Switchgear builders need an indoor three-pole vacuum circuit breaker, fixed in a cubicle, for 10 kV feeders in factories and small substations. It switches load current and clears short circuits. Operators work it from the front, sometimes with the control supply dead: they must then still be able to make it ready by hand, close it and open it. It must open at any time, also straight after closing. A closing command that is held on may close it only once, and it must refuse to close when already closed. Two protection circuits from 5 A current transformers must be able to open it without control voltage.

The cubicle exists, so its busbars, floor rails and interlock bars are fixed. The cubicle guards the live terminals. Air is at most 40 °C.

| Item | Target or limit |
|---|---|
| Volume | 2,000 a year |
| Manufacturing cost | at most EUR 2,400 |
| Rating | 12 kV class, 630 A, 50 Hz |
| Short circuit | break 25 kA; carry 63 kA peak and 25 kA for 4 s |
| Withstand | 42 kV for 1 min, 75 kV impulse |
| Busbar faces | pole pitch 210 mm; 230 and 505 mm above the rails; M16 |
| Floor bolts | four M12, 540 x 280 mm |
| Interlock bars | one each side, on a 7 mm hole at 55 mm radius; axis 123 mm above the rails, 277 mm in front of the busbar faces; at least 30 mm travel, 20 N each |
| Room | 500 deep, 740 wide, 640 mm high |
| Mass | at most 125 kg |
| Ready to close | within 10 s from 220 V AC or DC; by hand with at most 250 N |
| Electric opening command | works down to 70 % voltage |
| Life | 10,000 operations |
| Standard | IEC 62271-100 |

# The design

**What a short circuit asks of the mechanism**

The contacts must stay pressed together at 63 kA peak. I aim for about 2,400 N a pole, to be proved on the test bed. The gap is 11 mm, and 3.7 mm of further travel loads the contact springs from 1,770 to 2,440 N. That takes 3 x 2,105 N x 3.7 mm = 23 J. The opening springs take another 14 J: their force rises from 480 to 780 N over about 7.2 mm on each pole.

The poles also push each other sideways. At 210 mm pitch, 63 kA gives about 3.3 kN per metre, or 900 N over the 275 mm between terminals. This acts about 368 mm above the rails. Each pole therefore has four M10 bolts in its foot and a fifth at 376 mm into the frame's back.

**Poles behind, mechanism in front**

A mechanism under the poles would be the narrowest in depth. But a pole is 507 mm tall, which leaves 133 mm below it in the 640 mm allowed, and the fixed lower terminals leave even less. So the poles stand on a shelf only 66 mm high, and the mechanism fills a box 438 mm high in front of them.

The interlock bars fix the main shaft 170 mm in front of the pole axes. Three rockers under the shelf bridge that distance, with arms of 80 mm to the rod and 90 mm to the link. At the rocker's pivot, 2,440 N x 80 mm bends two 5 mm plates, 36 mm high with a 12 mm hole, to about 94 MPa. S355 yields at 355 MPa; the closing blow comes on top and is still to be worked out.

**Ninety millimetres of bare air is too little**

The brackets that hold a vacuum bottle are about 120 mm across, so open poles would leave some 90 mm between phases. For 75 kV impulse, 120 mm is customary. Each bottle therefore stands in a cast epoxy cylinder of 147 mm outside diameter. Neighbouring terminals are 139 mm apart, and the lower ones 128 mm above the shelf. Air enters through windows in the rear wall, rises through the cylinders and leaves under their caps.

Brackets are cast in A356 aluminium; copper ones would weigh over three times as much and cost more. Copper stays at the busbar faces and where the room is small. The flexible link is 50 x 7.5 mm, so it carries 630 / 375 = 1.7 A/mm². At 25 kA for 4 s it heats by about 130 K.

**Energy that a hand can store**

Magnetic actuators have fewer parts, but they need a charged capacitor, and the brief wants closing with the supply dead. A spring can be charged by motor or by lever.

The closing spring works between 760 and 2,440 N over 44 mm, which is 70 J. After the 37 J above, 33 J remain for moving masses and friction. The crank's radius is 22 mm and the charging torque peaks at 40 N m. A bought gear motor of 25 N m at 12 rpm drives through a 15:35 chain: 58 N m, and 187 degrees in 6 s. The hand lever needs up to six strokes of 40 degrees. With the hand about 0.22 m from the axis, that takes 180 N before friction.

One shaft drives all poles through a cam, so they close together. The cam moves quickly across the gap and slowly while the contact springs are pressed. It then runs clear of its roller, so the main shaft rests on its own latch and can always be tripped.

**Two releases that cannot drag each other**

The holding latch leans on a half-shaft, cut to its middle, with 1.6 mm of overlap. The opening button and coils need only turn this shaft. Closing has a latch on a separate shaft in needle bearings. A single shared shaft would save bearings, but friction could let tripping disturb the closing latch.

The trip coil gives an estimated 21 N at 70 % voltage, where 16 N are needed. Two further coils work from the current transformers. A blocking pawl stops the closing release while the breaker is closed. An anti-pump relay and a switch on the closing latch answer a held command.

Neither of them can stop a hand that charges the spring while the closing button is held: the breaker would close again. A steel shutter therefore slides 50 mm on the cover and bares either the button or the slot for the charging handle. With the handle in, it can move only 1.6 mm, and it overlaps the button by 5 mm.

An oil damper with a 22 mm piston brakes the last part of opening, and a disc valve refills it during each closing.

**Sheet for the frame, moulds for the poles**

At 2,000 a year, press tools for large frame panels are hard to pay back. The floor's rear strip, rear wall, shelf, slope, back and roof are one 4 mm S235 sheet, laser-cut and folded five times. Four 6 mm partitions stand in slots in floor and front rail, which locate them for welding. Their pin holes are reamed in line afterwards. Windows in the partitions save mass and admit a hand.

The 6,000 poles a year justify moulds for cylinders and caps, and dies for brackets. Cylinders are pressure-gelled round brass inserts, with two cores that meet inside the bore. The pawl carrier and hand lever are investment cast. The cam, latches and rollers are case-hardened, as they meet in line contact. Ball and needle bearings, one-way clutches, chain, motor, switches and flexible links are bought.

**Built through the open front**

1. Weld partitions to floor and rail and ream them; add and ream the cheeks; weld on shell and side plates; coat.
2. Stick the warning plate to the back. Fit rockers, opening springs and damper, then slide in the main shaft with its bearings and links.
3. Add cam lever, latches, charging shaft and motor; hang the closing spring; load it and the opening springs with their nuts.
4. Fit coils, switches and wiring.
5. Assemble each pole, bolt it on, pin its rod and set the contact travel by the flats on its plunger.
6. Fit interlock levers, test, and close the cover, which carries buttons and shutter.

**Against the brief**

- Volume: not shown; cycle times must be worked out for 2,000 a year. The processes need no press tools for the large panels.
- Cost: not costed; the parts must be priced against EUR 2,400 before release. Folded sheet, aluminium brackets, three equal poles and bought drive parts serve it.
- Rating of 630 A: temperature rise to be tested, for air at 40 °C; the estimated loss is 60 W.
- Breaking 25 kA, 63 kA peak, 25 kA for 4 s: to be tested.
- Withstand voltages: to be tested.
- Busbar faces and floor bolts: met, with 210 mm pitch, 230 and 505 mm height and M16; four M12 at 540 x 280 mm.
- Interlock bars: position met, 123 mm up, 277 mm from the busbar faces, 55 mm radius; travel met, 34.5 mm along the chord against 30 mm. Both bars take 2.2 N m, against an estimated 9 N m from the opening springs with the breaker open; to be tested.
- Room: met, 449 x 664 x 574 mm over screw heads, shutter studs, sleeves and caps, within 500 x 740 x 640 mm.
- Mass: the pieces add up to an estimated 114 kg, under 125 kg; to be weighed.
- Ready to close: 6 s and, before friction, 180 N calculated. At the shaft's design load of 50 N m the hand needs 227 N, against 250 N; to be tested.
- Coil at 70 % voltage, current-transformer release, 10,000 operations and IEC 62271-100: to be tested.
- Single closing on a held command: provided for, with motor charging by relay and latch switch, with hand charging by the shutter; to be tested. The shutter can't catch a button that sticks or is wedged in. It still needs a stop that bars it while the button is in.
- Working by hand with the supply dead, opening straight after closing, and refusing to close when closed: provided for by lever, buttons, latch and blocking pawl; to be tested.

Another hazard stays open, beside two trade-offs. After a closing the backstop keeps part of the energy, so a "discharged" spring still presses with an estimated 1,150 to 1,500 N. It must be let down by its nuts before service. A warning plate on the frame's back, beside the spring, says so to whoever takes the cover off. The buyer has yet to say whether that is enough; if not, a device to free the spring must be added. The spring also has only about 1.5 mm of room beside the flywheel, so it cannot grow in diameter. Changing a bottle means unbolting the pole.

design.py (build123d, millimetres) builds the pieces and their assembly, and ends with product, the parts list, where each made piece names the folder of its shop programs. Its other words: bodies: what moves as one, the first standing still; joins: how the copies of a body hold; joints: a tree, each at 0 in the pose drawn; stops: copies that meet at the end of a range; loops: pins that close a linkage; couples: gears, screws, belts and cables; followers: pushed along until they touch; springs: their two ends; order: each copy with the way it comes from, and how far; show: about six seconds of the product at work; stands: false if it is held, hung or bolted down; mounted: what a wall, door or bench holds; along: threaded on before the wire is fixed; yearly: how many are made in a year; spec: the ratings, loads, sizes and flows of such a product; drives: what moves each axis; tools: tool points with their payload; harnesses: wires and cables with their ends, holds and runs, cut to length; fills: oil, gas, sand, potting or vacuum in a vessel, not drawn. Part 1 of 7:

FILE: design.py
"""Fixed three-pole vacuum circuit breaker, 10 kV 630 A 25 kA, standing open with its closing spring discharged."""
import math
from collections import namedtuple
from functools import cache

from build123d import *


def polar(centre, radius, angle):
    return Vector(centre) + Vector(radius, 0).rotate(Axis.Z, angle)


def heading(start, end):
    return math.degrees(math.atan2(end.Y - start.Y, end.X - start.X))


def elbow(a, reach_a, b, reach_b, hand):
    """The pin that joins two bars hinged at a and b; hand +1 lies left of the line from a to b."""
    span = (b - a).length
    return polar(a, reach_a, heading(a, b) + hand * math.degrees(math.acos((reach_a**2 + span**2 - reach_b**2) / (2 * reach_a * span))))


# Points of the side view are Vector(x, z). The terminals face -x, the operator stands at +x.
ZERO = Vector(0, 0)
ON_FACE = (Align.CENTER, Align.CENTER, Align.MIN)
UNDER_FACE = (Align.CENTER, Align.CENTER, Align.MAX)
SIDES = (-1, 1)
END_PLAY, LEAD_IN, DRILL_POINT, TAP_RUN_OUT, MOULD_DRAFT = 0.3, 0.5, 140, 3, 0.6
EDGE_BREAK = 0.3  # on the cut edges that a hand meets
WELD_PLAY, FLOAT = 0.5, 1  # more end play for a pin through two welded walls; room to each side of a floating bearing

# ---- Frame
SHEET, BEND_R = 4, 4
REAR_X, BACK_X, FRONT_X = -84, 146, 310
SHELF_Z, ROOF_Z = 66, 438
HALF_WIDTH, SIDE_Y = 294, 290
INNER_Y = SIDE_Y - SHEET
SLOPE_FOOT, SLOPE_TOP = Vector(94, SHELF_Z), Vector(BACK_X, 222)
SLOPE = heading(SLOPE_FOOT, SLOPE_TOP)
FLOOR_X, LIP_Z, TAB_Z, TAB_Y = -40, 19, 28, 264
WINDOW, WINDOW_Z = (100, 20), 30
EARTH_Y, EARTH_Z = 69, 33
LIFT_HOLE, ACCESS_D = Vector(175, 403), 36
SPARE_HOLES = [(225, 365), (278, 351), (193, 351), (190, 227), (195, 185), (275, 210), (275, 160), (275, 110), (225, 63)]
CARRIER_SCREWS = [Vector(275, 404), Vector(205, 316), Vector(275, 227)]
BOSSES, BOSS_D, BOSS_L = [Vector(-44, 51), Vector(26, 51)], 20, 4
MOUNT_HOLES, WELD_NUT = [(x, s * 270) for x in (-20, 260) for s in SIDES], (12, 19, 10)  # DIN 929 nuts take the floor bolts from below
HATCH, ROD_HATCH_W, ROCKER_HATCH = (56, 64), (80, 128, 80), (44, 96, 25, 84)  # in the floor, for pins, spanner and grease
WALL, WALL_X = 6, (110, 304)  # partitions and cheeks
SWITCH_WALL_Y, LATCH_WALL_Y, CAM_WALL_Y, MOTOR_WALL_Y = -128, -78, 47, 147  # their -y faces
CHEEK_Y, CHEEK_Z = 236, 218
RAIL_H, WIRE_WINDOW, DRIVER_HOLE = 22, (160, 202, 328, 416), 8
# Windows lighten the walls where nothing is seated, and let a hand reach the link pins: x and z, from and to
LINK_WINDOW, FOOT_WINDOW, CHEEK_WINDOW, TOE_WINDOW = (128, 194, 22, 86), (128, 240, 22, 86), (128, 240, 22, 62), (252, 288, 22, 86)
ROOF_WINDOW, HEAD_WINDOW, WINDOW_CORNER = (218, 288, 388, 416), (220, 286, 328, 416), 12
SWITCH_WALL_WINDOW, LATCH_WALL_WINDOW, MOTOR_WALL_WINDOW = (166, 288, 282, 312), (166, 234, 228, 278), (170, 284, 156, 182)
RAIL_Z = ROOF_Z - SHEET - RAIL_H / 2
PARTITION_Y = (SWITCH_WALL_Y, LATCH_WALL_Y, CAM_WALL_Y, MOTOR_WALL_Y)
TENON_X, TENON_W, TENON_L, TENON_PLAY = (124, 250), 12, 3.5, 0.2  # they locate the walls in floor and front rail
COVER_T, COVER_Z, COVER_FLANGE_Z, COVER_FLANGE_X = 1.5, (12, 437), (25, 421), 301
COVER_SCREWS = [(s * y, z) for y, z in ((277, 20), (230, 423)) for s in SIDES]
HOLDER, HANDLE_Y, HANDLE_D, HANDLE_L, HANDLE_PLAY = Vector(184, 288), 306, 10, 200, 0.2
HANDLE = polar(HOLDER, -168, SLOPE)

# ---- Poles; heights are above the floor
POLE_Y = (-210, 0, 210)
TERMINAL_Z = (230, 505)
TUBE_R, BORE_R, TUBE_TOP = 73.5, 65, 561
PANEL_X, PANEL_W, PANEL_TOP = -76, 84, 548
BULGE_X, BULGE_TOP = -10.5, 228
SHED_X, SHED_Z, SHED_PITCH, SHEDS = -26, 77, 21, 5
FOOT_X, FOOT_TOP, FOOT_CORNER = (-84, 75), 105, 22
FOOT_BOLTS = [(a * 56, b * 58) for a in SIDES for b in SIDES]
SOCKET_HOLE = 24  # in the floor, under each foot bolt
RIB_X, RIB_W = 85, 26
BRACE_X, BRACE_Z, BRACE_H, BRACE_ROOT_Z = BACK_X - 2, 376, 34, 447
BOSS_R, BOSS_X = 39.5, -105
TERMINAL_D, TERMINAL_X = 71, -107
PAD_X, PAD_T, PAD_W, PAD_H = -60, 24, 58, 54
TERMINAL_RECESS_D, TERMINAL_RECESS = 36, 10
TERMINAL_L = PAD_X - TERMINAL_X
TERMINAL_CIRCLE, TERMINAL_SINK, TERMINAL_SINK_D = 28.5, 11, 14
TERMINAL_SCREWS = [polar(ZERO, 27, a) for a in (135, 315)]  # (y, z) from the terminal's axis
CAP_Z, CAP_RIM_Z, CAP_LID_Z, CAP_R, CAP_WALL = 554, 563, 571, 78, 2.5
CLIP_W, CLIP_Z, CLIP_PROUD, LUG_Z = 20, 543, 0.5, 548
VENT_R, VENT_Y, VENT_POST, CAP_FILLET = 72, 47, 1.5, 0.7
COLUMNS = [polar(ZERO, 56, a) for a in (55, 125, 235, 305)]
COLUMN_Z, CORE_Z, CORE_DRAFT = (248, 479), 366, 0.3  # the two cores meet at CORE_Z
INSERT_L, INSERT_WALL, INSERT_THREAD, INSERT_GROOVE = 28, 3, 19.5, (8, 14)
BRACKET_T, CAST_STOCK, CAST_DRAFT, CAST_FILLET, SPOT_D, STEM_SPOT_D = 10, 1.5, 2, 2.5, 16, 30
DECK_Z = COLUMN_Z[0] - BRACKET_T
FIN_Y, FIN_T, FIN_H = (7, 21), 6, 44
SKIRT_R, SKIRT_Z, SKIRT_T, SKIRT_GRIP = (50, 62.5), (112, 164), 4, 0.5  # the rubber is larger than its seat by the grip, all round
SKIRT_FLANGE_R, SKIRT_RECESS = 69.5, (70.5, 2.5)  # the recess in the pole's foot: radius and depth

# ---- Interrupter and its rod
GAP = 11
FIXED_FACE_Z, CONTACT_D, CONTACT_T = 400, 52, 8
MOVING_FACE_Z = FIXED_FACE_Z - GAP
CERAMIC_R, CERAMIC_WALL, CERAMIC_Z = 43, 5, (317, 463)
CUP_R, CUP_H, CUP_T, CUP_HOLE = CERAMIC_R - CERAMIC_WALL / 2, 12, 1, 34
BRAZE_GAP, PILOT_D, PILOT_L = 0.03, 16, 3
SLOTS, SLOT_W, SLOT_ARC = 4, 3, [polar(ZERO, 14, 0), polar(ZERO, 21, 38), polar(ZERO, 31, 72)]
SUPPORT_D, SUPPORT_HOLE, SUPPORT_T = 46, 24, 2
CUP_Z = CERAMIC_Z[0] - CUP_H
SHIELD_BORE, SHIELD_R, SHIELD_COLLAR, SHIELD_Z, SHIELD_T = 34, 35.5, (37.5, 3), (352, 438), 1
LEDGE_Z, LEDGE_H, LEDGE_R = 398, 6, SHIELD_R + 0.4  # the copper outgrows the ceramic by 0.32 at brazing heat
STEM_D, STEM_PLAY, STEM_Z, COLLAR_D, COLLAR_Z, HEAD_D, STEM_THREAD = 25, 0.04, 250, 32, 361, 44, 25
KEYWAY_W, KEYWAY_DEEP, KEYWAY_L = 4, 2, 88
BELLOWS_D, BELLOWS_Z = (35, 46), (CUP_Z + CUP_T, COLLAR_Z - SHIELD_T)
SEAT_D, SEAT_BORE, SEAT_T, GUIDE_T, GUIDE_H, GUIDE_SCREW_Y = 52, 30, 6, 3, 34, 21
GUIDE_Z, GUIDE_R, GUIDE_RIM = CUP_Z - SEAT_T - GUIDE_T, 45.2, 8
CLAMP_X, CLAMP_Z, CLAMP_H, CLAMP_SLIT, CLAMP_SCREW_X = (-28, 22), 252, 24, 2, -20
BRIDGE_X, BRIDGE_Z = (35.5, 47.5), 225
FOIL_T, FOIL_W, FOIL_END, FOIL_Z, FOIL_SCREW_Y = 7.5, 50, 20, 199, (-16, 16)  # 375 mm2: 25 kA for 4 s heat it from 80 to 211 C
FOIL_SEATS = [Vector(BRIDGE_X[1], 236), Vector(CLAMP_X[1], CLAMP_Z + CLAMP_H / 2)]  # on the lower bracket, and on the stem clamp
ROD_Z, ROD_SHEDS, STUD_Z, STUD_D, STUD_BODY, STUD_THREAD = (72, 222), range(25, 106, 20), (196, 270), 18, 34, 36
LINER_Z, LINER_R, LINER_BORE, LINER_GROOVE = (68, 155), 23, 38, (40, 54)
GLAND_D, GLAND_PITCH, GLAND_CORE, GLAND_T, GLAND_THREAD, SPANNER_HOLE = 42, 1.5, 40.4, 10, 7.5, 4
CONTACT_SPRING_Z = (84, 149.5)
ROD_END_TOP, PLUNGER_Z, PLUNGER_D, PLUNGER_SHANK, PLUNGER_THREAD = 47, 34.5, 16, 23, 21  # the thread sets the wipe by 2.5 either way
PLUNGER_FLATS, FLAT_L = 13, 8

# Drawn cups: sheet, inside radius, and the (radius, height) corners of the middle line from rim to hole
Cup = namedtuple("Cup", "sheet radius line")
END_CUP = Cup(CUP_T, 3, [(CUP_R, 0), (CUP_R, CUP_H - CUP_T / 2), (CUP_HOLE / 2, CUP_H - CUP_T / 2)])
END_SHIELD_Z = CUP_H - CUP_T - SHIELD_T / 2
END_SHIELD = Cup(SHIELD_T, 2.5, [(37, END_SHIELD_Z), (31, END_SHIELD_Z), (31, -9), (26.5, -9)])
BELLOWS_SHIELD = Cup(SHIELD_T, 2.5, [(26, -20), (26, -SHIELD_T / 2), (STEM_D / 2, -SHIELD_T / 2)])

# Coil springs: wire, outside diameter, active coils, free length
Coil = namedtuple("Coil", "wire outside coils free")
CONTACT_COIL = Coil(7, 36, 5.5, 75.2)  # 1,770 N at touch and 2,440 N closed
OPENING_COIL = Coil(4.5, 22.5, 17, 109)  # 480 N open, which holds a contact open with 80 N net; 780 N closed, 1,020 MPa in the hooks
CLOSING_COIL = Coil(7.5, 50, 11, 182)  # it pushes with 760 and 2,440 N at the two dead centres, 70 J; 790 MPa at most in the peened wire
HAND_COIL = Coil(1, 10, 80, 96)  # 8 to 15 N over the hand lever's stroke, 760 MPa in the hooks
RETURN_COIL, PAWL_COIL, BUTTON_COIL = Coil(1, 10, 24, 40), Coil(0.5, 4.5, 9, 15), Coil(0.8, 13, 6, 36)
SOLENOID_COIL, DAMPER_COIL = Coil(0.6, 7.2, 14, 32), Coil(1.4, 16, 7, 47)
LATCH_COIL, CATCH_COIL = Coil(1.5, 10, 18, 43), Coil(0.8, 4.5, 18, 27)  # 54 to 82 N, and 16 to 35 N

# ---- Main shaft and pole linkage
MAIN, SWING, MAIN_D, MAIN_END_Y = Vector(170, 123), 36.6, 30, 279
CAM_SWING, FULL_SWING = SWING + 1.5, SWING + 2.5  # the cam carries the shaft past its latch, and short of its stop
SLEEVE_D, SLEEVE_BORE, SLEEVE_Y, SLEEVE_ENDS = 35, 32, 260.5, (324, 340)
END_WASHER, END_THREAD = (10.5, 30, 2.5), 20  # ISO 7093, M10
SLEEVE_KEY_Y, SLEEVE_KEY_L = 270, 14
INTERLOCK_R, INTERLOCK_ANGLE, INTERLOCK_T = 55, 53, 3
ROCKER, ROD_ARM, LINK_ARM, SPRING_ARM, ROCKER_TILT = Vector(80, 33), 80, 90, 40, 5.2  # arms
PIN_D, PIN_PLAY, BUSH_D, PLATE_T, CRANK_T = 12, 0.06, 14, 5, 12
INNER_PAIR, OUTER_PAIR, LUG_PAIR = 6.5, 12, 17.5  # half the room between paired plates
SHORT_GRIP, LINK_GRIP, ROCKER_GRIP = 2 * (INNER_PAIR + PLATE_T), 2 * (OUTER_PAIR + PLATE_T), 2 * (LUG_PAIR + WALL)
HUB_R, EYE_R, WEB_D, LEVER_HUB_D, SPACER_D = 22, 12, 14, 20, 16
POLE_CRANK_R, POLE_LINK_L = 38, 61
ROD_PIN, LINK_PIN, OPENING_PIN = (polar(ROCKER, arm, ROCKER_TILT) for arm in (-ROD_ARM, LINK_ARM, SPRING_ARM))
POLE_PIN = elbow(MAIN, POLE_CRANK_R, LINK_PIN, POLE_LINK_L, 1)
POLE_ANGLE = heading(MAIN, POLE_PIN)
ROCKER_SWING = ROCKER_TILT - heading(ROCKER, elbow(ROCKER, LINK_ARM, polar(MAIN, POLE_CRANK_R, POLE_ANGLE - FULL_SWING), POLE_LINK_L, -1))
STROKE = polar(ROCKER, -ROD_ARM, ROCKER_TILT - ROCKER_SWING).Y - ROD_PIN.Y  # to the stop; 14.7 when latched
HANGER_UP, HANGER_SCREWS, HANGER_EYE = 111, (6, 24), 13.5  # its foot along the slope, its screws from there, its draw bolt off the wall
HANGER_L, HANGER_H, HANGER_W, DOWEL_BORE = 30, 22, 20, 8
DRAW_D, DRAW_L, DRAW_EYE, DRAW_WIRE, DRAW_DROP, DRAW_NUT = 8, 50, 10, 7, 15, (13, 6.8)
HANGER = polar(polar(SLOPE_FOOT, HANGER_UP, SLOPE), SHEET, SLOPE - 90)
HANGER_FOOT = polar(HANGER, HANGER_EYE, SLOPE - 90)
DRAW_BOLT = polar(HANGER_FOOT, -DRAW_DROP, SLOPE)
DAMPER_X, DAMPER_Y, DAMPER_STROKE, DAMPER_SCREW_Y = 134, -160, 5, 22.5  # it brakes the last 4.8 of the gap
DAMPER_CRANK_R, DAMPER_ANGLE, DAMPER_NOSE = 38, 205, 10
DAMPER_TOP = polar(MAIN, DAMPER_CRANK_R, DAMPER_ANGLE).Y - DAMPER_NOSE
JOURNAL, BEARING_D, BEARING_W = 25, 52, 15  # 6205
SPIGOT_D, FLANGE_D, FLANGE_T, HOUSING_D, BEARING_SEAT = 44, 90, 6, 60, 2
BACKSTOP_FIT, SEAT_FIT, PUSH_FIT, SLIP_FIT = JOURNAL + 0.02, JOURNAL + 0.01, JOURNAL - 0.01, JOURNAL - 0.04  # n6, k6, g6 and f7
SHOULDER_Y = CHEEK_Y + WALL + BEARING_SEAT
CIRCLIP_Y, CIRCLIP_GROOVE, CIRCLIP_T = SHOULDER_Y + BEARING_W, 23.9, 1.2  # DIN 471
HOUSING_BOLTS = [polar(ZERO, 38, a) for a in (55, 125, 270)]  # none lies behind the housing, so a spanner reaches each from the front
SADDLE_T, SADDLE_SCREWS = 8, [Vector(s * 15, 29) for s in SIDES]

# ---- Charging and closing
CHARGE, CHARGED = Vector(240, 263), 187  # so little past dead centre that the roller lands on the closing latch with 0.4 J, 2.3 kN at most
CAM_Y, CAM_ROLLER_R, CAM_RISE, CAM_DROP = 75, 12, (193, 325), 338
CAM_SLACK = 2  # degrees of the main shaft: the stop pin ends the opening stroke before the roller meets the cam
CAM_LAW = (0, 0, 0.76, 0.73, 0.25, 1.12, 0.67, 1, 1)  # Bezier ordinates: steep across the gap, slow while the contact springs are pressed
CAM_PIVOT, CAM_LEVER_L, DRIVE_LINK_L, DRIVE_CRANK_R, DRIVE_ANGLE = Vector(172, 216), 66, 86.5, 50, 28
FORK_DEEP, FORK_BASE, LINK_STUD_D, LINK_STUD_PITCH, LINK_STUD_L = 21, 14, 12, 1, 45  # the drive link is set by 3 either way, in half turns of 0.5
DRIVE_PIN = polar(MAIN, DRIVE_CRANK_R, DRIVE_ANGLE)
CAM_GRIP = MOTOR_WALL_Y + WALL - CAM_WALL_Y + WELD_PLAY
CAM_CLIP_Y = 56  # a circlip closes the row of cam, carrier and ratchet


def knee(turn):
    """The cam roller's centre when the main shaft has turned so far toward closed."""
    return elbow(CAM_PIVOT, CAM_LEVER_L, polar(MAIN, DRIVE_CRANK_R, DRIVE_ANGLE - turn), DRIVE_LINK_L, 1)


KNEE = knee(0)
DRUM_Y, DRUM_R, DRUM_BORE, DRUM_WALL, DRUM_WEB, DRUM_PIN_Y, ARM_Y = (-38, 15), 22, 12, 3, 15, -8.5, (17, 29)
DRUM_STOCK, DRUM_CHUCKED = 0.6, 14  # its track is turned; the end that the jaws hold stays as moulded
DRUM_NOTCH, DRUM_STEP, DRUM_RAMP = 3.5, 180, (275, 380)  # the rollers run off the step and switch at 184; a long, flat ramp lifts them once the contacts have met
CARRIER_Y, CARRIER_T, RATCHET_Y, RATCHET_T, CHAIN_Y, HAND_Y, SPRING_CRANK_Y = 105, 8, 105.5, 8, 121, (125.5, 145), (171, 183)
CARRIER_L, BACKSTOP_Y = CARRIER_Y - CAM_Y - CRANK_T / 2, MOTOR_WALL_Y + WALL + BEARING_SEAT + 1
KEY_W, KEY_H, KEY_SEAT, KEY_L = 8, 7, 8.5, 36  # DIN 6885
KEYWAY_TOP, KEYWAY_ROOT = KEY_SEAT + KEY_H + 0.3, 0.5
CLOSING_Y, ANCHOR, THROW, ANCHOR_D = 209.5, Vector(275, 26), 22, 16
ANCHOR_GRIP, ANCHOR_SPACER_D = CHEEK_Y + WALL - MOTOR_WALL_Y + WELD_PLAY, 20
STRUT_ANGLE = heading(ANCHOR, CHARGE)
CRANK_PIN = polar(CHARGE, THROW, STRUT_ANGLE)
STRUT_L = (CRANK_PIN - ANCHOR).length
FLYWHEEL_D, FLYWHEEL_BORE, FLYWHEEL_HOLE, CRANK_PIN_D, CRANK_SPIGOT = 130, 22, 14, 21, 15
EYE_BEARING, EYE_RACE, EYE_GROOVE, EYE_CLIP_T = (17, 35, 10), (22.8, 23.2), 16.2, 1  # 6003 and DIN 471
EYE_FIT, EYE_BORE, EYE_LIP_D = EYE_BEARING[0] + 0.01, EYE_BEARING[1] - 0.02, 32  # k6 and N7
STRUT_EYE_R, STRUT_EYE_T, STRUT_HEAD, STRUT_FLANGE, STRUT_SPIGOT, STRUT_ROD_D, STRUT_ROD_L = 22, 14, 24, 4, (34, 6), 16, 127
STRUT_D, STRUT_PITCH, STRUT_THREAD, STRUT_THREAD_END, STRUT_NECK, STRUT_Z, STRUT_DEEP, STRUT_VENT = 25, 1.5, 96, 10, 22.5, (-13, 180), 94, 3
STRUT_NUT = (38, 7, 5, 2)  # KM 5, DIN 981: outside, height, and the width and depth of its slots
RATCHET_R, RATCHET_ROOT, RATCHET_TEETH, TOOTH_ANGLE, ROOT_R = 32, 28, 16, 133, 1.5
RATCHET_BORE, RACE_D, RATCHET_HUB_D, THRUST_D = 29, 35, 54, 32
MOTOR_SHAFT_D, MOTOR_BOSS, CLUTCH_D, CLUTCH_L, SPROCKET_HUB_D, SPROCKET_LIP_D = 20, 6, 26, 26, 35, 22
HAND_CLUTCH_D, HAND_CLUTCH_W, HAND_RACE, HAND_LIP_D, RACE_FIT = 72, 17, (46, 46.1), 65, RACE_D + 0.02  # CSK35 on an n6 seat
HAND_BORE, SPROCKET_BORE, WHEEL_BORE, SHOULDER_R = HAND_CLUTCH_D - 0.02, CLUTCH_D - 0.02, RACE_D - 0.03, 0.8  # N6 seats for the clutches
STUD_HOLE, STUD_FIT, PAWL_T, PAWL_Y = 6, 6.03, 7, CARRIER_Y + 3.65
RATCHET_PINS = [Vector(s * 22.5, 0) for s in SIDES]
PAWL_PIVOT, PAWL_TAIL, PAWL_SPRING_ANGLE, PAWL_SPRING_R = Vector(0, 42), polar(ZERO, 56, 58), 120, (40, 51)
PEG_D, PEG_L, PEG_OUT, LUG_T = 3, 6, 2, 4
LIFTER_ANGLE, LIFTER_LAG, LIFTER_R, LIFTER_THREAD = 131, 4, 12, 16  # the pawl drives on until the microswitches have dropped
LIFTER = polar(CHARGE, 68.5, LIFTER_ANGLE)
CARRIER_ANGLE = LIFTER_ANGLE + LIFTER_LAG + CHARGED - heading(ZERO, PAWL_TAIL)
PAWL = CHARGE + PAWL_PIVOT.rotate(Axis.Z, CARRIER_ANGLE)
CHAIN_PITCH, CHAIN_LINKS, CHAIN_ROLLER, SPROCKET_T, WHEEL_TEETH, PINION_TEETH = 9.525, 50, 6.35, 5, 35, 15  # ISO 606 06B-1
TOOTH_TIP, TOOTH_LEAD = 2.5, 1
MOTOR, CHAIN_SETTING = CHARGE + Vector(0, 115), 1.5
SPROCKET_WASHER, SPROCKET_WASHER_Y, MOTOR_GROOVE = (MOTOR_SHAFT_D + 0.1, 28, 2), CHAIN_Y - SPROCKET_T / 2 - END_PLAY, 19  # DIN 988 and DIN 471
SPROCKET_CLIP_Y = SPROCKET_WASHER_Y - SPROCKET_WASHER[2]
MOTOR_SCREWS = [Vector(a * 26, b * 26) for a in SIDES for b in SIDES]
HAND_R, HAND_REACH, HAND_ANGLE, HAND_POST_R, SOCKET_ANGLE, SOCKET_Y, SOCKET_DEEP = 42, 66, 20, 57, 8, 137, 26
HAND_POST, HAND_SPAN = polar(CHARGE, HAND_POST_R, HAND_ANGLE), 137.5
HAND_ANCHOR = polar(HAND_POST, HAND_SPAN, 90)  # above the motor's way out

# ---- Latches, releases and indicators
RELEASE, RELEASE_TILT = Vector(250, 202), 10
SHAFT_NEEDLES, SHAFT_NEEDLES_SEAT, SHAFT_NEEDLES_Y = (PIN_D, 19, 12), 18.97, (LATCH_WALL_Y + WALL + 1, CAM_WALL_Y + WALL)  # NK 12/12 in P7 seats, and their +y faces
HALF_SHAFT_Y, CLOSING_SHAFT_Y = (-CHEEK_Y - WALL - 4, LATCH_WALL_Y - 10), (SHAFT_NEEDLES_Y[0] - SHAFT_NEEDLES[2], SHAFT_NEEDLES_Y[1])  # in line, in bushes and in needles
LATCH_Y, BAY_GRIP = (SWITCH_WALL_Y + LATCH_WALL_Y + WALL) / 2, LATCH_WALL_Y + WALL - SWITCH_WALL_Y + WELD_PLAY
LATCH, LATCH_T, LATCH_CHEEK, LATCH_BACK, HOOK_ANGLE = Vector(228, 70), 10, 4, Vector(33, 98), 75
LATCH_REST, LATCH_SWING = 1.2, 11  # unloaded, the tail stands 2.8 off the half-shaft; tripped, it swings through
LATCH_STOP = LATCH + (LATCH_BACK + Vector(PIN_D / 2, -4)).rotate(Axis.Z, -LATCH_SWING)
TAIL_R, TAIL_FACE = (RELEASE - LATCH).length - 0.5, 16  # it overlaps the half-shaft by 1.6, and clears it by 0.5 when tripped
TAIL_ANGLE = heading(LATCH, RELEASE) + math.degrees(math.asin(PIN_D / 2 / TAIL_R))
LATCH_CRANK_R, LATCH_ANGLE, LATCH_ROLLER_R = 55, 26.6, 9
LATCH_ROLLER = polar(MAIN, LATCH_CRANK_R, LATCH_ANGLE)
FLANK = math.degrees(math.acos((HUB_R - EYE_R) / LATCH_CRANK_R))
OPEN_STOP = polar(polar(MAIN, HUB_R + PIN_D / 2, LATCH_ANGLE + FLANK), 38, LATCH_ANGLE + FLANK - 90)
CLOSED_STOP = polar(polar(MAIN, HUB_R + PIN_D / 2, LATCH_ANGLE - FULL_SWING - FLANK), 46, LATCH_ANGLE - FULL_SWING - FLANK + 90)
CATCH_TIP = Vector(-34, 3).rotate(Axis.Z, HOOK_ANGLE)  # from the holding pawl's pin; the roller's push turns the pawl onto its heel
CATCH_PIVOT = polar(polar(MAIN, LATCH_CRANK_R, LATCH_ANGLE - SWING) - LATCH, LATCH_ROLLER_R + 0.02, HOOK_ANGLE) - CATCH_TIP
CATCH = LATCH + CATCH_PIVOT.rotate(Axis.Z, LATCH_REST)
CATCH_T, CATCH_PIN_D, CATCH_PIN_L, CATCH_HEEL, CATCH_SWING, CATCH_SLOT, CATCH_SLOT_Y = 4.7, 6, 12, 7.5, 22, 5, (-38, 17)
CATCH_SEAT, CATCH_FITTED, CATCH_WELL_D, CATCH_PEG_D = Vector(-2.5, -12), 23.5, 4.8, 2  # the seat swings evenly about the well's axis, so the spring stays straight
CATCH_SPRING = CATCH + CATCH_SEAT.rotate(Axis.Z, LATCH_REST)
ARM_R, ARM_ROLLER_R, ARM_ROLLER_W, NEEDLE_CAGE, NEEDLE_PLAY, STUD_FILLET = 36, 8, 8.5, (8, 11, 8), 0.01, 0.6
ROLLER_STUD_D, ROLLER_STUD_SEAT = NEEDLE_CAGE[0], NEEDLE_CAGE[0] - 0.03  # the stud keeps the size of the race, so its seat is reamed under
ARM_LATCHED = heading(CHARGE, RELEASE) + math.degrees(math.acos(ARM_R / (RELEASE - CHARGE).length))
ARM_ANGLE, ARM_STOPPED = ARM_LATCHED + CHARGED, polar(CHARGE, ARM_R, ARM_LATCHED)
PROP_R = (ARM_STOPPED - RELEASE).length - ARM_ROLLER_R - 0.02
ARM_ROLLER = polar(CHARGE, ARM_R, ARM_ANGLE)
PADDLE_L, PADDLE_T, PADDLE_X, PADDLE_REACH, PADDLE_SCREWS, HUB_BACK = 86, 2, 11, 42, (-12, -21), 9
TRIP_PADDLE_Y, CLOSE_PADDLE_Y = -129, 16  # their +y ends
HALF_SHAFT_CLIP_Y, NOTCH_W, NOTCH_ANGLE = (-CHEEK_Y - WALL - 1.4, -CHEEK_Y + 1.2), LATCH_T + 4, heading(RELEASE, LATCH) + RELEASE_TILT + 1.5
POST_D, POST_HEAD, POST_GROOVE, STOP_GROOVE, POST_ARM, RETURN_SPAN = 5, 3, 17, 23, 28, 49.5
LATCH_POST = polar(LATCH, POST_ARM, LATCH_REST - 90)
PRESSED_POST, PADDLE_POST = (polar(RELEASE, POST_ARM, -90 + s * RELEASE_TILT) for s in SIDES)
BLOCK_Y, BLOCK_SWING, BLOCK_TAIL, BLOCK_PLAY = LATCH_WALL_Y + 2 * WALL + 0.15, 13, 34, 1
BLOCK_CRANK_R, BLOCK_CRANK_ANGLE, BLOCK_CRANK_NOSE = 26, 85, 6
BLOCKED = RELEASE + Vector(-HUB_BACK, -POST_ARM).rotate(Axis.Z, RELEASE_TILT)
BLOCK_ANGLE = heading(OPEN_STOP, BLOCKED) - BLOCK_SWING
BLOCK_POST = polar(OPEN_STOP, POST_ARM, BLOCK_ANGLE)
LATCH_ANCHOR, TRIP_ANCHOR, CLOSE_ANCHOR, BLOCK_ANCHOR = (polar(p, RETURN_SPAN, a) for p, a in ((LATCH_POST, 0), (PADDLE_POST, 55), (PADDLE_POST, 32), (BLOCK_POST, 90)))
COIL_X, COIL_Z, COIL_FIRST, COIL_PITCH, COIL_TIP_Z, PUSH = 282, 229, 21, 32, 209.5, 12.5
COIL_SCREWS, BRACKET_SHEET, BRACKET_SETTING = [Vector(256, 243), Vector(256, 263)], 3, 3
TRIP_COIL_Y = [SWITCH_WALL_Y - COIL_FIRST - k * COIL_PITCH for k in range(3)]
CLOSE_COIL_Y = LATCH_WALL_Y + WALL + COIL_FIRST
BUTTON_Y, BUTTON_Z, BUTTON_TIP_X, BUTTON_ROD_D, GUIDE_D, GUIDE_L, BUTTON_WALL = (-170, -30), 168, 270, 6, 40, 30, 3
BUTTON_R, GUIDE_PITCH, GUIDE_NUT = 16.85, 1.5, (46, 5)  # wide enough for a gloved thumb to follow it in
COVER_X = FRONT_X + COVER_T
AUX, AUX_ARM, AUX_LINK_L, AUX_PIN_D, AUX_T = Vector(255, 350), 35, 220, 8, 8
AUX_PIN = elbow(AUX, AUX_ARM, LATCH_ROLLER, AUX_LINK_L, -1)
AUX_ANGLE = heading(AUX_PIN, AUX)
AUX_Y, AUX_HUB_L, AUX_SOCKET, AUX_HUB_PINS, COUNTER_SHAFT_D = LATCH_Y - OUTER_PAIR + 0.5, 31.5, 18, (12, 26), 4
AUX_SCREWS, COUNTER_SCREWS = [Vector(0, s * 21) for s in SIDES], [Vector(30, s * 8) for s in SIDES]
FLAG_R, FLAG_W, FLAG_FOOT, FLAG_SCREWS = 50, 16, 3, [polar(ZERO, 40, s * 8) for s in SIDES]
FLAG_ARC, FLAG_LEAD, MASK_T, MASK_W, MASK_SLIT = 42, 3, 1, 22, 5  # the charge flag enters the mask's slit only past dead centre
FLAG_ANGLE = CHARGED + FLAG_ARC - FLAG_LEAD
FLAG_WINDOWS, COUNTER_WINDOW = [(AUX_Y + AUX_T + FLAG_W / 2, AUX.Y), (ARM_Y[1] + FLAG_W / 2, CHARGE.Y)], (LATCH_WALL_Y + WALL + 22, AUX.Y)
PANE, PANE_T = (42, 32), 1.5
SHUTTER_T, SHUTTER_LIFT, SHUTTER_TRAVEL, SHUTTER_STUD_D, SHUTTER_STUD_Y = 2, 3.5, 50, 6, (46, 100)  # lifted clear of the closing button's rim
SHUTTER_Y, SHUTTER_Z = (-2, 126, 181), (147, 189, 284)  # an L, drawn over the handle's slot; pushed toward the near side it covers the closing button
WARNING_PLATE, WARNING_AT = (40, 80, 1), (261, 280)  # on the frame's back, in sight beside the closing spring

# ---- Lever microswitches, size V3; x runs along the body toward the lever's end, y toward the lever
MICRO_SIZE, MICRO_T, MICRO_HOLES, MICRO_PLUNGER = (27.8, 15.9), 10.3, [Vector(s * 11.1, -s * 5.15) for s in SIDES], Vector(6.3, 10.75)
COMMON_TAB, MAKE_TAB, BREAK_TAB, MICRO_TAB_L = Vector(-9, -10), Vector(16, -1.5), Vector(16, 4.5), 8
MICRO_HINGE, MICRO_LEVER, MICRO_ROLLER, MICRO_ROLLER_R = Vector(-11.5, 8.2), Vector(26, 0.9), Vector(25, 3.6), 2.4  # the lever's tip and its roller, from the hinge
MICRO_TILT, MICRO_SWING, MICRO_PRESS = 6.89, 6.8, 6  # degrees of the lever: free, its whole swing, and as set; it switches after 3.8
MICRO_SET, LEVER_HINGE = MICRO_TILT - MICRO_PRESS, Pos(MICRO_HINGE.X, MICRO_HINGE.Y, MICRO_T / 2)
MICRO_TOUCH = MICRO_HINGE + MICRO_ROLLER.rotate(Axis.Z, MICRO_SET) + Vector(0, MICRO_ROLLER_R + 0.02)
MICRO, MICRO_Y = CHARGE + Vector(-MICRO_TOUCH.X, DRUM_R + MICRO_TOUCH.Y), -39.5  # four hang over the drum, which comes from their hinges' side
MICRO_FOOT = [MICRO + Vector(x, 0) for x in (-60, -42)]
SWITCH_PIN_L, SWITCH_PIN_AT, LATCH_SWITCH_HOLE, LATCH_SWITCH_ANGLE = 40, 24, 5, 90 + RELEASE_TILT  # a fifth lets the motor run only while the closing latch is home; wide holes set it
LATCH_SWITCH = PADDLE_POST - (MICRO_HINGE + Vector(SWITCH_PIN_AT, MICRO_LEVER.Y + POST_D / 2 + 0.02).rotate(Axis.Z, MICRO_SET)).rotate(Axis.Z, LATCH_SWITCH_ANGLE)
LATCH_SWITCH_SCREWS = [LATCH_SWITCH + p.rotate(Axis.Z, LATCH_SWITCH_ANGLE) for p in MICRO_HOLES]

# ---- Release solenoids; heights are above their bracket
YOKE_T, YOKE_W, YOKE_H, YOKE_X, YOKE_BORE = 5, 30, 78, (-15, 26), 17.25
NOSE_D, NOSE_PITCH, NOSE_L, NOSE_HOLE, LEAD_Z = 12, 1, 10, 12.5, 44
LINER_TUBE_D, ARMATURE_D, ARMATURE_L, ARMATURE_PLAY, ARMATURE_BORE, ARMATURE_SOCKET = 17, 16, 55, 0.3, 4.9, 12
CONE_D, CONE_ANGLE, CONE_Z, WELL_D, WELL_Z, PUSH_ROD_D = (10, 15), 24, 23, 8, 9, 5  # the slim cone pulls evenly over the whole stroke
RESIDUAL_SHIM = (5.1, 9.5, 0.3)  # brass: it keeps the armature from sticking to the core
ARMATURE_Z = CONE_Z + PUSH + RESIDUAL_SHIM[2]
CONE_SLOPE = 1 / math.tan(math.radians(CONE_ANGLE / 2))
CONE_H = CONE_SLOPE * (CONE_D[1] - CONE_D[0]) / 2
BOBBIN_L, BOBBIN_D, BOBBIN_FLANGE, WINDING_D = YOKE_H - 2 * YOKE_T - 0.4, 31.4, 1.2, (19.6, 31)
Winding = namedtuple("Winding", "turns wire amps")
VOLTAGE_WINDING = Winding(8300, 0.18, 0.485)  # 454 ohms, on for 60 ms; warm and at 70 % of 220 V it still starts with 21 N, where 16 are needed
CURRENT_WINDING = Winding(450, 0.8, 5)  # 1.25 ohms behind a bridge: it picks up at 4.7 A and 8 V
VOLTAGE_FORCE, CURRENT_FORCE = (35, 40), (15, 22)  # newtons at the start and near the end of the stroke
RECTIFIERS, RECTIFIER_W, RECTIFIER_H, RECTIFIER_TAB = [Vector(x, 250) for x in (222, 184)], 28.5, 11, 12
RECTIFIER_TABS = [Vector(a * 9, b * 9) for a, b in ((-1, -1), (1, 1), (1, -1), (-1, 1))]  # two for AC, plus, minus

# ---- Oil damper; heights are above the floor plate
POT_D, POT_BORE, POT_FLARE, POT_SPIGOT, POT_Z, POT_WELL = 32, 22, 22.2, 20, (10, 77), (16.5, 4)
PLUG_D, PLUG_CORE, PLUG_THREAD, PLUG_Z, PLUG_WASHER = 26, 24.4, 8, (57, 84), (26.2, 31, 2)  # M26 x 1.5, with a DIN 7603 ring
DAMPER_ROD_D, ANVIL_D, ANVIL_T, PISTON_T, PISTON_BORE, PISTON_STUD, ORIFICE_D, ORIFICE_R = 10, 20, 8, 8, 6.1, 21, 1, 9.2
ROD_SEAL, SEAL_GROOVE, SEAL_Z = 2, (13.3, 2.6), 76  # O-ring 10 x 2
REFILL_HOLES, REFILL_D, REFILL_R, VALVE_DISC, VALVE_LIFT, VALVE_STOP_H = 8, 2, 6.5, (10, 16, 0.5), 0.6, 4.5  # the disc is a DIN 988 shim
PISTON_Z = PLUG_Z[0] - DAMPER_STROKE - PISTON_T
VALVE_STOP_Z = PISTON_Z - VALVE_STOP_H
DAMPER_RESERVE = DAMPER_TOP - ANVIL_T - SHEET - PLUG_Z[1]

# ---- Springs as fitted
OPENING_HOOK, RETURN_HOOK, LATCH_HOOK = 6.25, 2.25, 2.5  # from a pin's axis to the middle of the wire that hooks round it
OPENING_EYE = polar(DRAW_BOLT, (DRAW_EYE - OPENING_COIL.wire) / 2 - 0.1 + OPENING_HOOK, heading(DRAW_BOLT, OPENING_PIN))  # the upper hook hangs in the draw bolt's eye
OPENING_FITTED = (OPENING_EYE - OPENING_PIN).length + 2 * OPENING_HOOK
CLOSING_FITTED = 162
STRUT_SEAT = STRUT_L - STRUT_HEAD - CLOSING_FITTED  # above the anchor pin; the nuts run down 47.5, and after a closing the spring is pressed 30 to 39 (47 without friction)
RETURN_FITTED, LATCH_FITTED, HAND_FITTED = RETURN_SPAN + 2 * RETURN_HOOK, RETURN_SPAN + 2 * LATCH_HOOK, HAND_SPAN + 2 * RETURN_HOOK
CONTACT_FITTED, PAWL_FITTED, BUTTON_FITTED = CONTACT_SPRING_Z[1] - CONTACT_SPRING_Z[0], PAWL_SPRING_R[1] - PAWL_SPRING_R[0], GUIDE_L - BUTTON_WALL
SOLENOID_FITTED, DAMPER_FITTED = CONE_Z + PUSH - WELL_Z, VALVE_STOP_Z - POT_Z[0]

# ---- Control wiring
CONTROL_VOLTS = 220
CARRIER_X, CARRIER_Z, CARRIER_GAP, CARRIER_WALL, BOARD_GAP = (198, 300), (219, 411), 6, 2.5, 8.5
CARRIER_BOSS_D, HEAT_INSERT = 12, (5, 6, 6)  # thread, hole and length
BOARD, BOARD_SIZE, BOARD_T = Vector(sum(CARRIER_X) / 2, sum(CARRIER_Z) / 2), (92, 182), 1.6
BOARD_SCREWS, BOARD_CORNER = [Vector(s * 40, up) for s in SIDES for up in (-85, 11, 85)], 2
BOARD_BLOCK_X, BOARD_PITCH, BOARD_CHANNELS = 19, 7.5, {"MOTOR": 76, "TRIP": 42, "CLOSE": -45}  # its plugs pull out toward the front
BOARD_Y = -INNER_Y + CARRIER_GAP + CARRIER_WALL + BOARD_GAP
STRIP_X, STRIP_Y, WAYS, WAY_PITCH, END_STOP_W = 230, -42, 44, 6, 8
STRIP_RAIL_Y = (-64, 244)
STRIP_SCREW_Y = (STRIP_RAIL_Y[0] + 6, STRIP_RAIL_Y[1] - 6)
GROMMET, GROMMET_HOLE = (178, -98), 30
WIRE_Z = 24  # the wire's way into a rail terminal, above the roof
LOOM_X, LOOM_Z, ROOF_TIE_Y = 188, (452.5, 447), (-62, 38, 134)  # the loom sinks as it thins
INNER_LOOM, INNER_TIE_Y, MOUNT_H = Vector(166, 350), (-152, -48, 100, 185), 4
BOARD_TIE_X, BOARD_LOOM_X, BOARD_LOOM_Y = 255, 298, -239  # under the roof, and down beside the board's plugs
LATCH_TIES, LATCH_LOOM_Y = [(Vector(228, 160), 135), (Vector(168, 275), 90)], 40  # on the cam wall, with the way of the wires
AUX_WAYS, AUX_PITCH, AUX_FIRST, AUX_REACH = 8, 11, 15.5, 26  # contact wafers
SERVICE_LOOP = 190  # the auxiliary switch is wired in front of the frame, and then put in

# ---- Standard parts: pitch, clearance hole; head diameter, height and key
PITCH = {3: 0.5, 4: 0.7, 5: 0.8, 6: 1, 8: 1.25, 10: 1.5, 12: 1.75, 16: 2}
CLEAR = {3: 3.4, 4: 4.5, 5: 5.5, 6: 6.6, 8: 9, 10: 11, 12: 13.5}
CAP_HEAD = {3: (5.5, 3, 2.5), 4: (7, 4, 3), 5: (8.5, 5, 4), 6: (10, 6, 5), 8: (13, 8, 6), 12: (18, 12, 10), 16: (24, 16, 14)}
BUTTON_HEAD = {8: (14, 4.4, 5)}
HEX_HEAD = {6: (10, 4), 10: (16, 6.4), 12: (18, 7.5)}
PAN_HEAD = {2.9: (5.6, 2.4), 3: (5.6, 2.4), 4: (8, 3.1), 4.2: (8, 3.1)}
WASHER = {4: (4.3, 9, 0.8), 6: (6.4, 12, 1.6), 10: (10.5, 20, 2), 12: (13, 24, 2.5), 16: (17, 30, 3)}
E_CLIP = {5: (4, 9, 0.7), 6: (5, 11, 0.7), 8: (6, 12, 0.7), 12: (9, 18.5, 1.1), 16: (12, 23, 1.3)}  # by shaft: groove, outside, thickness
LOCK_WASHER = {4: (4.1, 7, 1.2), 5: (5.1, 8.8, 1.6), 6: (6.1, 9.9, 1.6), 8: (8.1, 12.7, 2), 10: (10.2, 16, 2.5), 16: (16.2, 24.4, 3.5)}  # DIN 7980
CONICAL_WASHER = {3: (3.2, 7, 0.6), 4: (4.3, 9, 1), 6: (6.4, 14, 1.5), 8: (8.4, 18, 2), 12: (13, 29, 3)}  # DIN 6796, pressed flat
SERRATED_WASHER = {4: (4.3, 8, 0.5), 6: (6.4, 11, 0.7), 12: (13, 20.5, 1)}  # DIN 6798 A, pressed flat
WASHERS = {"plain": WASHER, "spring": LOCK_WASHER, "conical": CONICAL_WASHER, "serrated": SERRATED_WASHER}

# Screw and washer assemblies, DIN 6900, whose washers can't drop into a pole or the mechanism: head, thread, length, and the washers from the work upward
LOCKED_SCREWS = {
    "Cover screw": ("socket cap", 4, 8, "serrated"), "Rail screw": ("pan head", 4, 6, "serrated"),  # the teeth cut the paint, and earth cover and rail
    "Pole bolt": ("hexagon", 10, 25, "plain", "spring"), "Terminal screw": ("socket cap", 8, 50, "spring"), "Bracket screw": ("socket cap", 8, 25, "spring"),
    "Guide screw": ("pan head", 4, 8, "conical"), "Clamp screw": ("socket cap", 8, 45, "spring"), "Link screw": ("button head", 8, 22, "conical"),
    "Housing bolt": ("hexagon", 6, 12, "serrated"), "Saddle screw": ("socket cap", 6, 16, "spring"), "Hanger screw": ("socket cap", 6, 16, "plain", "spring"),
    "Damper screw": ("socket cap", 4, 12, "plain", "spring"), "Lifter screw": ("socket cap", 8, 20, "spring"), "Motor screw": ("socket cap", 6, 16, "conical"),
    "Paddle screw": ("pan head", 4, 10, "spring"), "Wall screw": ("socket cap", 6, 12, "conical"), "Auxiliary screw": ("socket cap", 5, 14, "spring"),
    "Counter screw": ("socket cap", 4, 12, "spring"), "Flag screw": ("pan head", 3, 8, "conical"), "Microswitch screw": ("socket cap", 3, 45, "conical"),
    "Carrier screw": ("socket cap", 5, 12, "spring"), "Rectifier screw": ("socket cap", 4, 20, "plain", "spring"), "Latch switch screw": ("socket cap", 3, 25, "conical")}


# ======== Sketches that several pieces share
def half_section(*points):
    """(radius, height) points of a turned piece."""
    with BuildSketch(Plane.XZ) as sketch:
        Polygon(*points, align=None)
    return sketch.sketch


def outline(*points):
    """A polygon that faces up, whichever way round its points run."""
    points = [Vector(p) for p in points]
    area = sum(a.cross(b).Z for a, b in zip(points, points[1:] + points[:1]))
    with BuildSketch() as sketch:
        Polygon(*(points if area > 0 else points[::-1]), align=None)
    return sketch.sketch


def field(x0, x1, y0, y1, corner=0):
    with BuildSketch() as sketch:
        with Locations(((x0 + x1) / 2, (y0 + y1) / 2)):
            Rectangle(abs(x1 - x0), abs(y1 - y0))
        if corner:
            fillet(sketch.vertices(), corner)
    return sketch.sketch


def taper(start, r0, end, r1):
    """Two round ends and the tangents between them."""
    start, end = Vector(start), Vector(end)
    way, flank = heading(start, end), math.degrees(math.acos((r0 - r1) / (end - start).length))
    with BuildSketch() as sketch:
        with BuildLine():
            first = ThreePointArc(*(polar(start, r0, way + a) for a in (flank, 180, -flank)))
            second = ThreePointArc(*(polar(end, r1, way + a) for a in (-flank, 0, flank)))
            Line(first @ 1, second @ 0)
            Line(second @ 1, first @ 0)
        make_face()
    return sketch.sketch


def folded(thickness, radius, *points):
    """The section of a folded sheet, from the corners of its middle line."""
    with BuildSketch() as sketch:
        with BuildLine() as middle:
            FilletPolyline(*points, radius=radius + thickness / 2)
        trace(middle.line, line_width=thickness)
    return sketch.sketch


@cache
def frame_section(inset=0):
    """The side view of the frame, or of the room inside it, running out past the front."""
    with BuildSketch() as sketch:
        add(outline((REAR_X, 0), (2 * FRONT_X, 0), (2 * FRONT_X, ROOF_Z), (BACK_X, ROOF_Z), SLOPE_TOP, SLOPE_FOOT, (REAR_X, SHELF_Z)))
        fillet([v for v in sketch.vertices() if v.X < REAR_X + 1 or (v.X < FRONT_X and v.Y > ROOF_Z - 1)], BEND_R + SHEET)
        fillet([v for v in sketch.vertices() if v.X > 0 and SHELF_Z - 1 < v.Y < SLOPE_TOP.Y + 1], BEND_R)
        if inset:
            offset(amount=-inset)
    return sketch.sketch


def wall_section(top, throat, windows, *holes):
    """A partition with its tenons: the main shaft enters its throat from the front, and a corner clears the floor's bend. holes: (diameter, places)."""
    with BuildSketch() as sketch:
        add(frame_section(SHEET))
        add(field(*WALL_X, 0, top), mode=Mode.INTERSECT)
        with Locations(*[(x, SHEET) for x in TENON_X]):
            Rectangle(TENON_W, 2 * TENON_L)
        if top > RAIL_Z:
            add(field(WALL_X[1], FRONT_X - SHEET + TENON_L, RAIL_Z - TENON_W / 2, RAIL_Z + TENON_W / 2))
        add(taper(MAIN, throat / 2, (FRONT_X, MAIN.Y), throat / 2), mode=Mode.SUBTRACT)
        add([field(*window, WINDOW_CORNER) for window in (WIRE_WINDOW, *windows)], mode=Mode.SUBTRACT)
        for diameter, places in ((2 * BEND_R, [(WALL_X[1], SHEET)]), *holes):
            with Locations(*places):
                Circle(diameter / 2, mode=Mode.SUBTRACT)
    return sketch.sketch


def keyed_bore():
    """The charging shaft's section with its key toward +x."""
    with BuildSketch() as sketch:
        Circle(JOURNAL / 2)
        add(field(0, KEYWAY_TOP, -KEY_W / 2, KEY_W / 2, KEYWAY_ROOT))
    return sketch.sketch


def pitch_radius(teeth):
    return CHAIN_PITCH / 2 / math.sin(math.pi / teeth)


def sprocket_disc(teeth):
    """The rim's edges are bevelled to lead the chain on."""
    with BuildPart() as disc:
        Cylinder(pitch_radius(teeth) + TOOTH_TIP, SPROCKET_T)
        chamfer(disc.edges().filter_by(GeomType.CIRCLE), TOOTH_LEAD)
    return disc.part


def tooth_gaps(teeth, angle):
    """A roller's seat lies at that angle."""
    r = pitch_radius(teeth)
    with BuildSketch() as sketch:
        gap = taper((r, 0), CHAIN_ROLLER / 2 + 0.1, (r + 4, 0), CHAIN_ROLLER / 2 + 1.7)
        with PolarLocations(0, teeth, angle):
            add(gap)
        Circle(r + TOOTH_TIP + 0.5, mode=Mode.INTERSECT)
    return sketch.sketch

def drafted(sketch, z0, z1, angle):
    """A sketch at height z0 that narrows toward z1."""
    with BuildPart() as block:
        extrude(Pos(0, 0, z0) * sketch, amount=abs(z1 - z0), taper=angle)
        if z1 < z0:
            mirror(about=Plane.XY.offset(z0), mode=Mode.REPLACE)
    return block.part


def core_size(thread):
    return round(thread - PITCH[thread], 1)


def point_length(d, angle=DRILL_POINT):
    return d / 2 / math.tan(math.radians(angle / 2))


def blind_hole(d, depth):
    """The room that a drill leaves under z = 0."""
    with BuildPart() as hole:
        revolve(half_section((0, 0), (d / 2, 0), (d / 2, -depth), (0, -depth - point_length(d))), Axis.Z)
    return hole.part


def tapped_hole(thread, depth):
    """A blind thread under z = 0, with its core drilled deeper."""
    with BuildPart() as hole:
        add(blind_hole(core_size(thread), depth + TAP_RUN_OUT * PITCH[thread]))
        Cylinder(thread / 2, depth, align=UNDER_FACE)
    return hole.part


def inside_corners(sketch):
    """The corners of an outline in which a mill leaves its radius."""
    face = sketch.faces()[0]
    edges = face.outer_wire().order_edges()
    places = [b @ 0 for a, b in zip(edges, edges[1:] + edges[:1]) if (b % 0 - a % 1).length > 0.01 and not face.is_inside(b @ 0 + (b % 0 - a % 1).normalized() / 20)]
    return [face.vertices().sort_by_distance(place)[0] for place in places]


def sharp_edges(part):
    sides = {}
    for face in part.faces():
        for edge in face.edges():
            sides.setdefault(edge, []).append(face.normal_at(edge @ 0.5))
    return [edge for edge, normals in sides.items() if normals[0].dot(normals[-1]) < 0.9]


def inside_edges(part):
    """The sharp inside corners of a solid."""
    return [edge for edge in sharp_edges(part) if edge.is_interior]


def deburred(blank, thickness, tapped=0):
    """A panel with its cut edges broken on both faces. tapped: the size of the holes that are made afterwards."""
    with BuildPart() as panel:
        add(blank)
        chamfer([edge for edge in sharp_edges(panel.part) if all(abs(edge.length - other) > 0.001 for other in (thickness, math.pi * tapped))], EDGE_BREAK)
    return panel.part


def around(centre, places):
    return [centre + p for p in places]


# ======== Standard parts
@cache
def make_cap_screw(d, length):
    head, high, key = CAP_HEAD[d]
    with BuildPart() as screw:
        Cylinder(head / 2, high, align=ON_FACE)
        fillet(screw.edges().sort_by(Axis.Z)[-1], d / 10)
        Cylinder(d / 2, length, align=UNDER_FACE)
        with BuildSketch(Plane.XY.offset(high)):
            RegularPolygon(key / 2, 6, major_radius=False)
        extrude(amount=-high / 2, mode=Mode.SUBTRACT)
    return screw.part


@cache
def make_button_screw(d, length):
    head, high, key = BUTTON_HEAD[d]
    with BuildPart() as screw:
        with BuildSketch(Plane.XZ):
            with BuildLine():
                rim = Polyline((0.6 * key, high), (0, high), (0, -length), (d / 2, -length), (d / 2, 0), (head / 2, 0), (head / 2, 0.5))
                RadiusArc(rim @ 0, rim @ 1, d)
            make_face()
        revolve(axis=Axis.Z)
        with BuildSketch(Plane.XY.offset(high)):
            RegularPolygon(key / 2, 6, major_radius=False)
        extrude(amount=-0.6 * high, mode=Mode.SUBTRACT)
    return screw.part


@cache
def make_hex_bolt(d, length):
    flats, high = HEX_HEAD[d]
    with BuildPart() as bolt:
        with BuildSketch():
            RegularPolygon(flats / 2, 6, major_radius=False)
        extrude(amount=high)
        Cone(flats / 2 + 1.7 * high, flats / 2 - 0.2, high, align=ON_FACE, mode=Mode.INTERSECT)
        Cylinder(d / 2, length, align=UNDER_FACE)
    return bolt.part


@cache
def make_pan_screw(d, length):
    head, high = PAN_HEAD[d]
    with BuildPart() as screw:
        Cylinder(head / 2, high, align=ON_FACE)
        fillet(screw.edges().sort_by(Axis.Z)[-1], high / 2)
        Cylinder(d / 2, length, align=UNDER_FACE)
        with Locations((0, 0, high)):
            Box(d, 0.8, high, mode=Mode.SUBTRACT)
            Box(0.8, d, high, mode=Mode.SUBTRACT)
    return screw.part


@cache
def make_nut(d, flats, high):
    with BuildPart() as nut:
        with BuildSketch():
            RegularPolygon(flats / 2, 6, major_radius=False)
            Circle(d / 2, mode=Mode.SUBTRACT)
        extrude(amount=high)
    return nut.part


@cache
def make_spring_nut():
    outside, high, wide, deep = STRUT_NUT
    with BuildPart() as nut:
        with BuildSketch():
            Circle(outside / 2)
            Circle(STRUT_D / 2, mode=Mode.SUBTRACT)
            with PolarLocations(outside / 2, 4):
                Rectangle(2 * deep, wide, mode=Mode.SUBTRACT)
        extrude(amount=high)
    return nut.part


@cache
def make_draw_bolt():
    """An eye bolt, with its eye on the origin."""
    r = (DRAW_EYE + DRAW_WIRE) / 2
    neck, tip = r + DRAW_WIRE / 2, r + DRAW_WIRE / 2 + DRAW_L
    with BuildPart() as bolt:
        Torus(r, DRAW_WIRE / 2, rotation=(0, 90, 0))
        revolve(half_section((0, r), (2, r), (2, neck + 0.2), (DRAW_D / 2, neck + 0.2), (DRAW_D / 2, tip - 0.8), (DRAW_D / 2 - 0.8, tip), (0, tip)), Axis.Z)
    return bolt.part


@cache
def make_ring(bore, outside, length):
    """Washers, bushes, bearing rings, and the room that a compression spring takes."""
    with BuildPart() as ring:
        with BuildSketch():
            Circle(outside / 2)
            Circle(bore / 2, mode=Mode.SUBTRACT)
        extrude(amount=length)
    return ring.part


@cache
def make_heat_insert():
    thread, outside, length = HEAT_INSERT
    with BuildPart() as insert:
        Cylinder(outside / 2, length, align=UNDER_FACE)
        Hole(thread / 2)
    return insert.part


@cache
def make_lock_washer(d):
    with BuildPart() as washer:
        add(make_ring(*LOCK_WASHER[d]))
        with Locations((0.6 * d, 0, LOCK_WASHER[d][2] / 2)):
            Box(d / 2, 1, d, rotation=(20, 0, 0), mode=Mode.SUBTRACT)
    return washer.part


@cache
def make_serrated_washer(d):
    _, outside, thick = SERRATED_WASHER[d]
    with BuildPart() as washer:
        add(make_ring(*SERRATED_WASHER[d]))
        with PolarLocations(outside / 2, 12):
            Box(outside / 5, thick, 3 * thick, mode=Mode.SUBTRACT)
    return washer.part


@cache
def make_locked_screw(name):
    """Its lowest washer bears on z = 0."""
    head, d, length, *washers = LOCKED_SCREWS[name]
    heads = {"socket cap": make_cap_screw, "button head": make_button_screw, "hexagon": make_hex_bolt, "pan head": make_pan_screw}
    stack = [make_lock_washer(d) if kind == "spring" else make_serrated_washer(d) if kind == "serrated" else make_ring(*WASHERS[kind][d]) for kind in washers]
    with BuildPart() as screw:
        for k, part in enumerate([*stack, heads[head](d, length)]):
            with Locations((0, 0, sum(WASHERS[kind][d][2] for kind in washers[:k]))):
                add(part)
    return screw.part


@cache
def make_circlip(groove, thick=CIRCLIP_T):
    r = groove / 2
    with BuildPart() as clip:
        with BuildSketch():
            with Locations((-0.7, 0)):
                Circle(r + 2.3)
            add(field(0, r + 4.4, -5.5, 5.5, 2))
            Circle(r, mode=Mode.SUBTRACT)
            add(field(0, 2 * r, -0.8, 0.8), mode=Mode.SUBTRACT)
            with Locations(*[(r + 2, s * 3.1) for s in SIDES]):
                Circle(1, mode=Mode.SUBTRACT)
        extrude(amount=thick)
    return clip.part


@cache
def make_dowel(d, length):
    with BuildPart() as dowel:
        Cylinder(d / 2, length, align=ON_FACE)
        chamfer(dowel.edges().filter_by(GeomType.CIRCLE), d / 10)
    return dowel.part
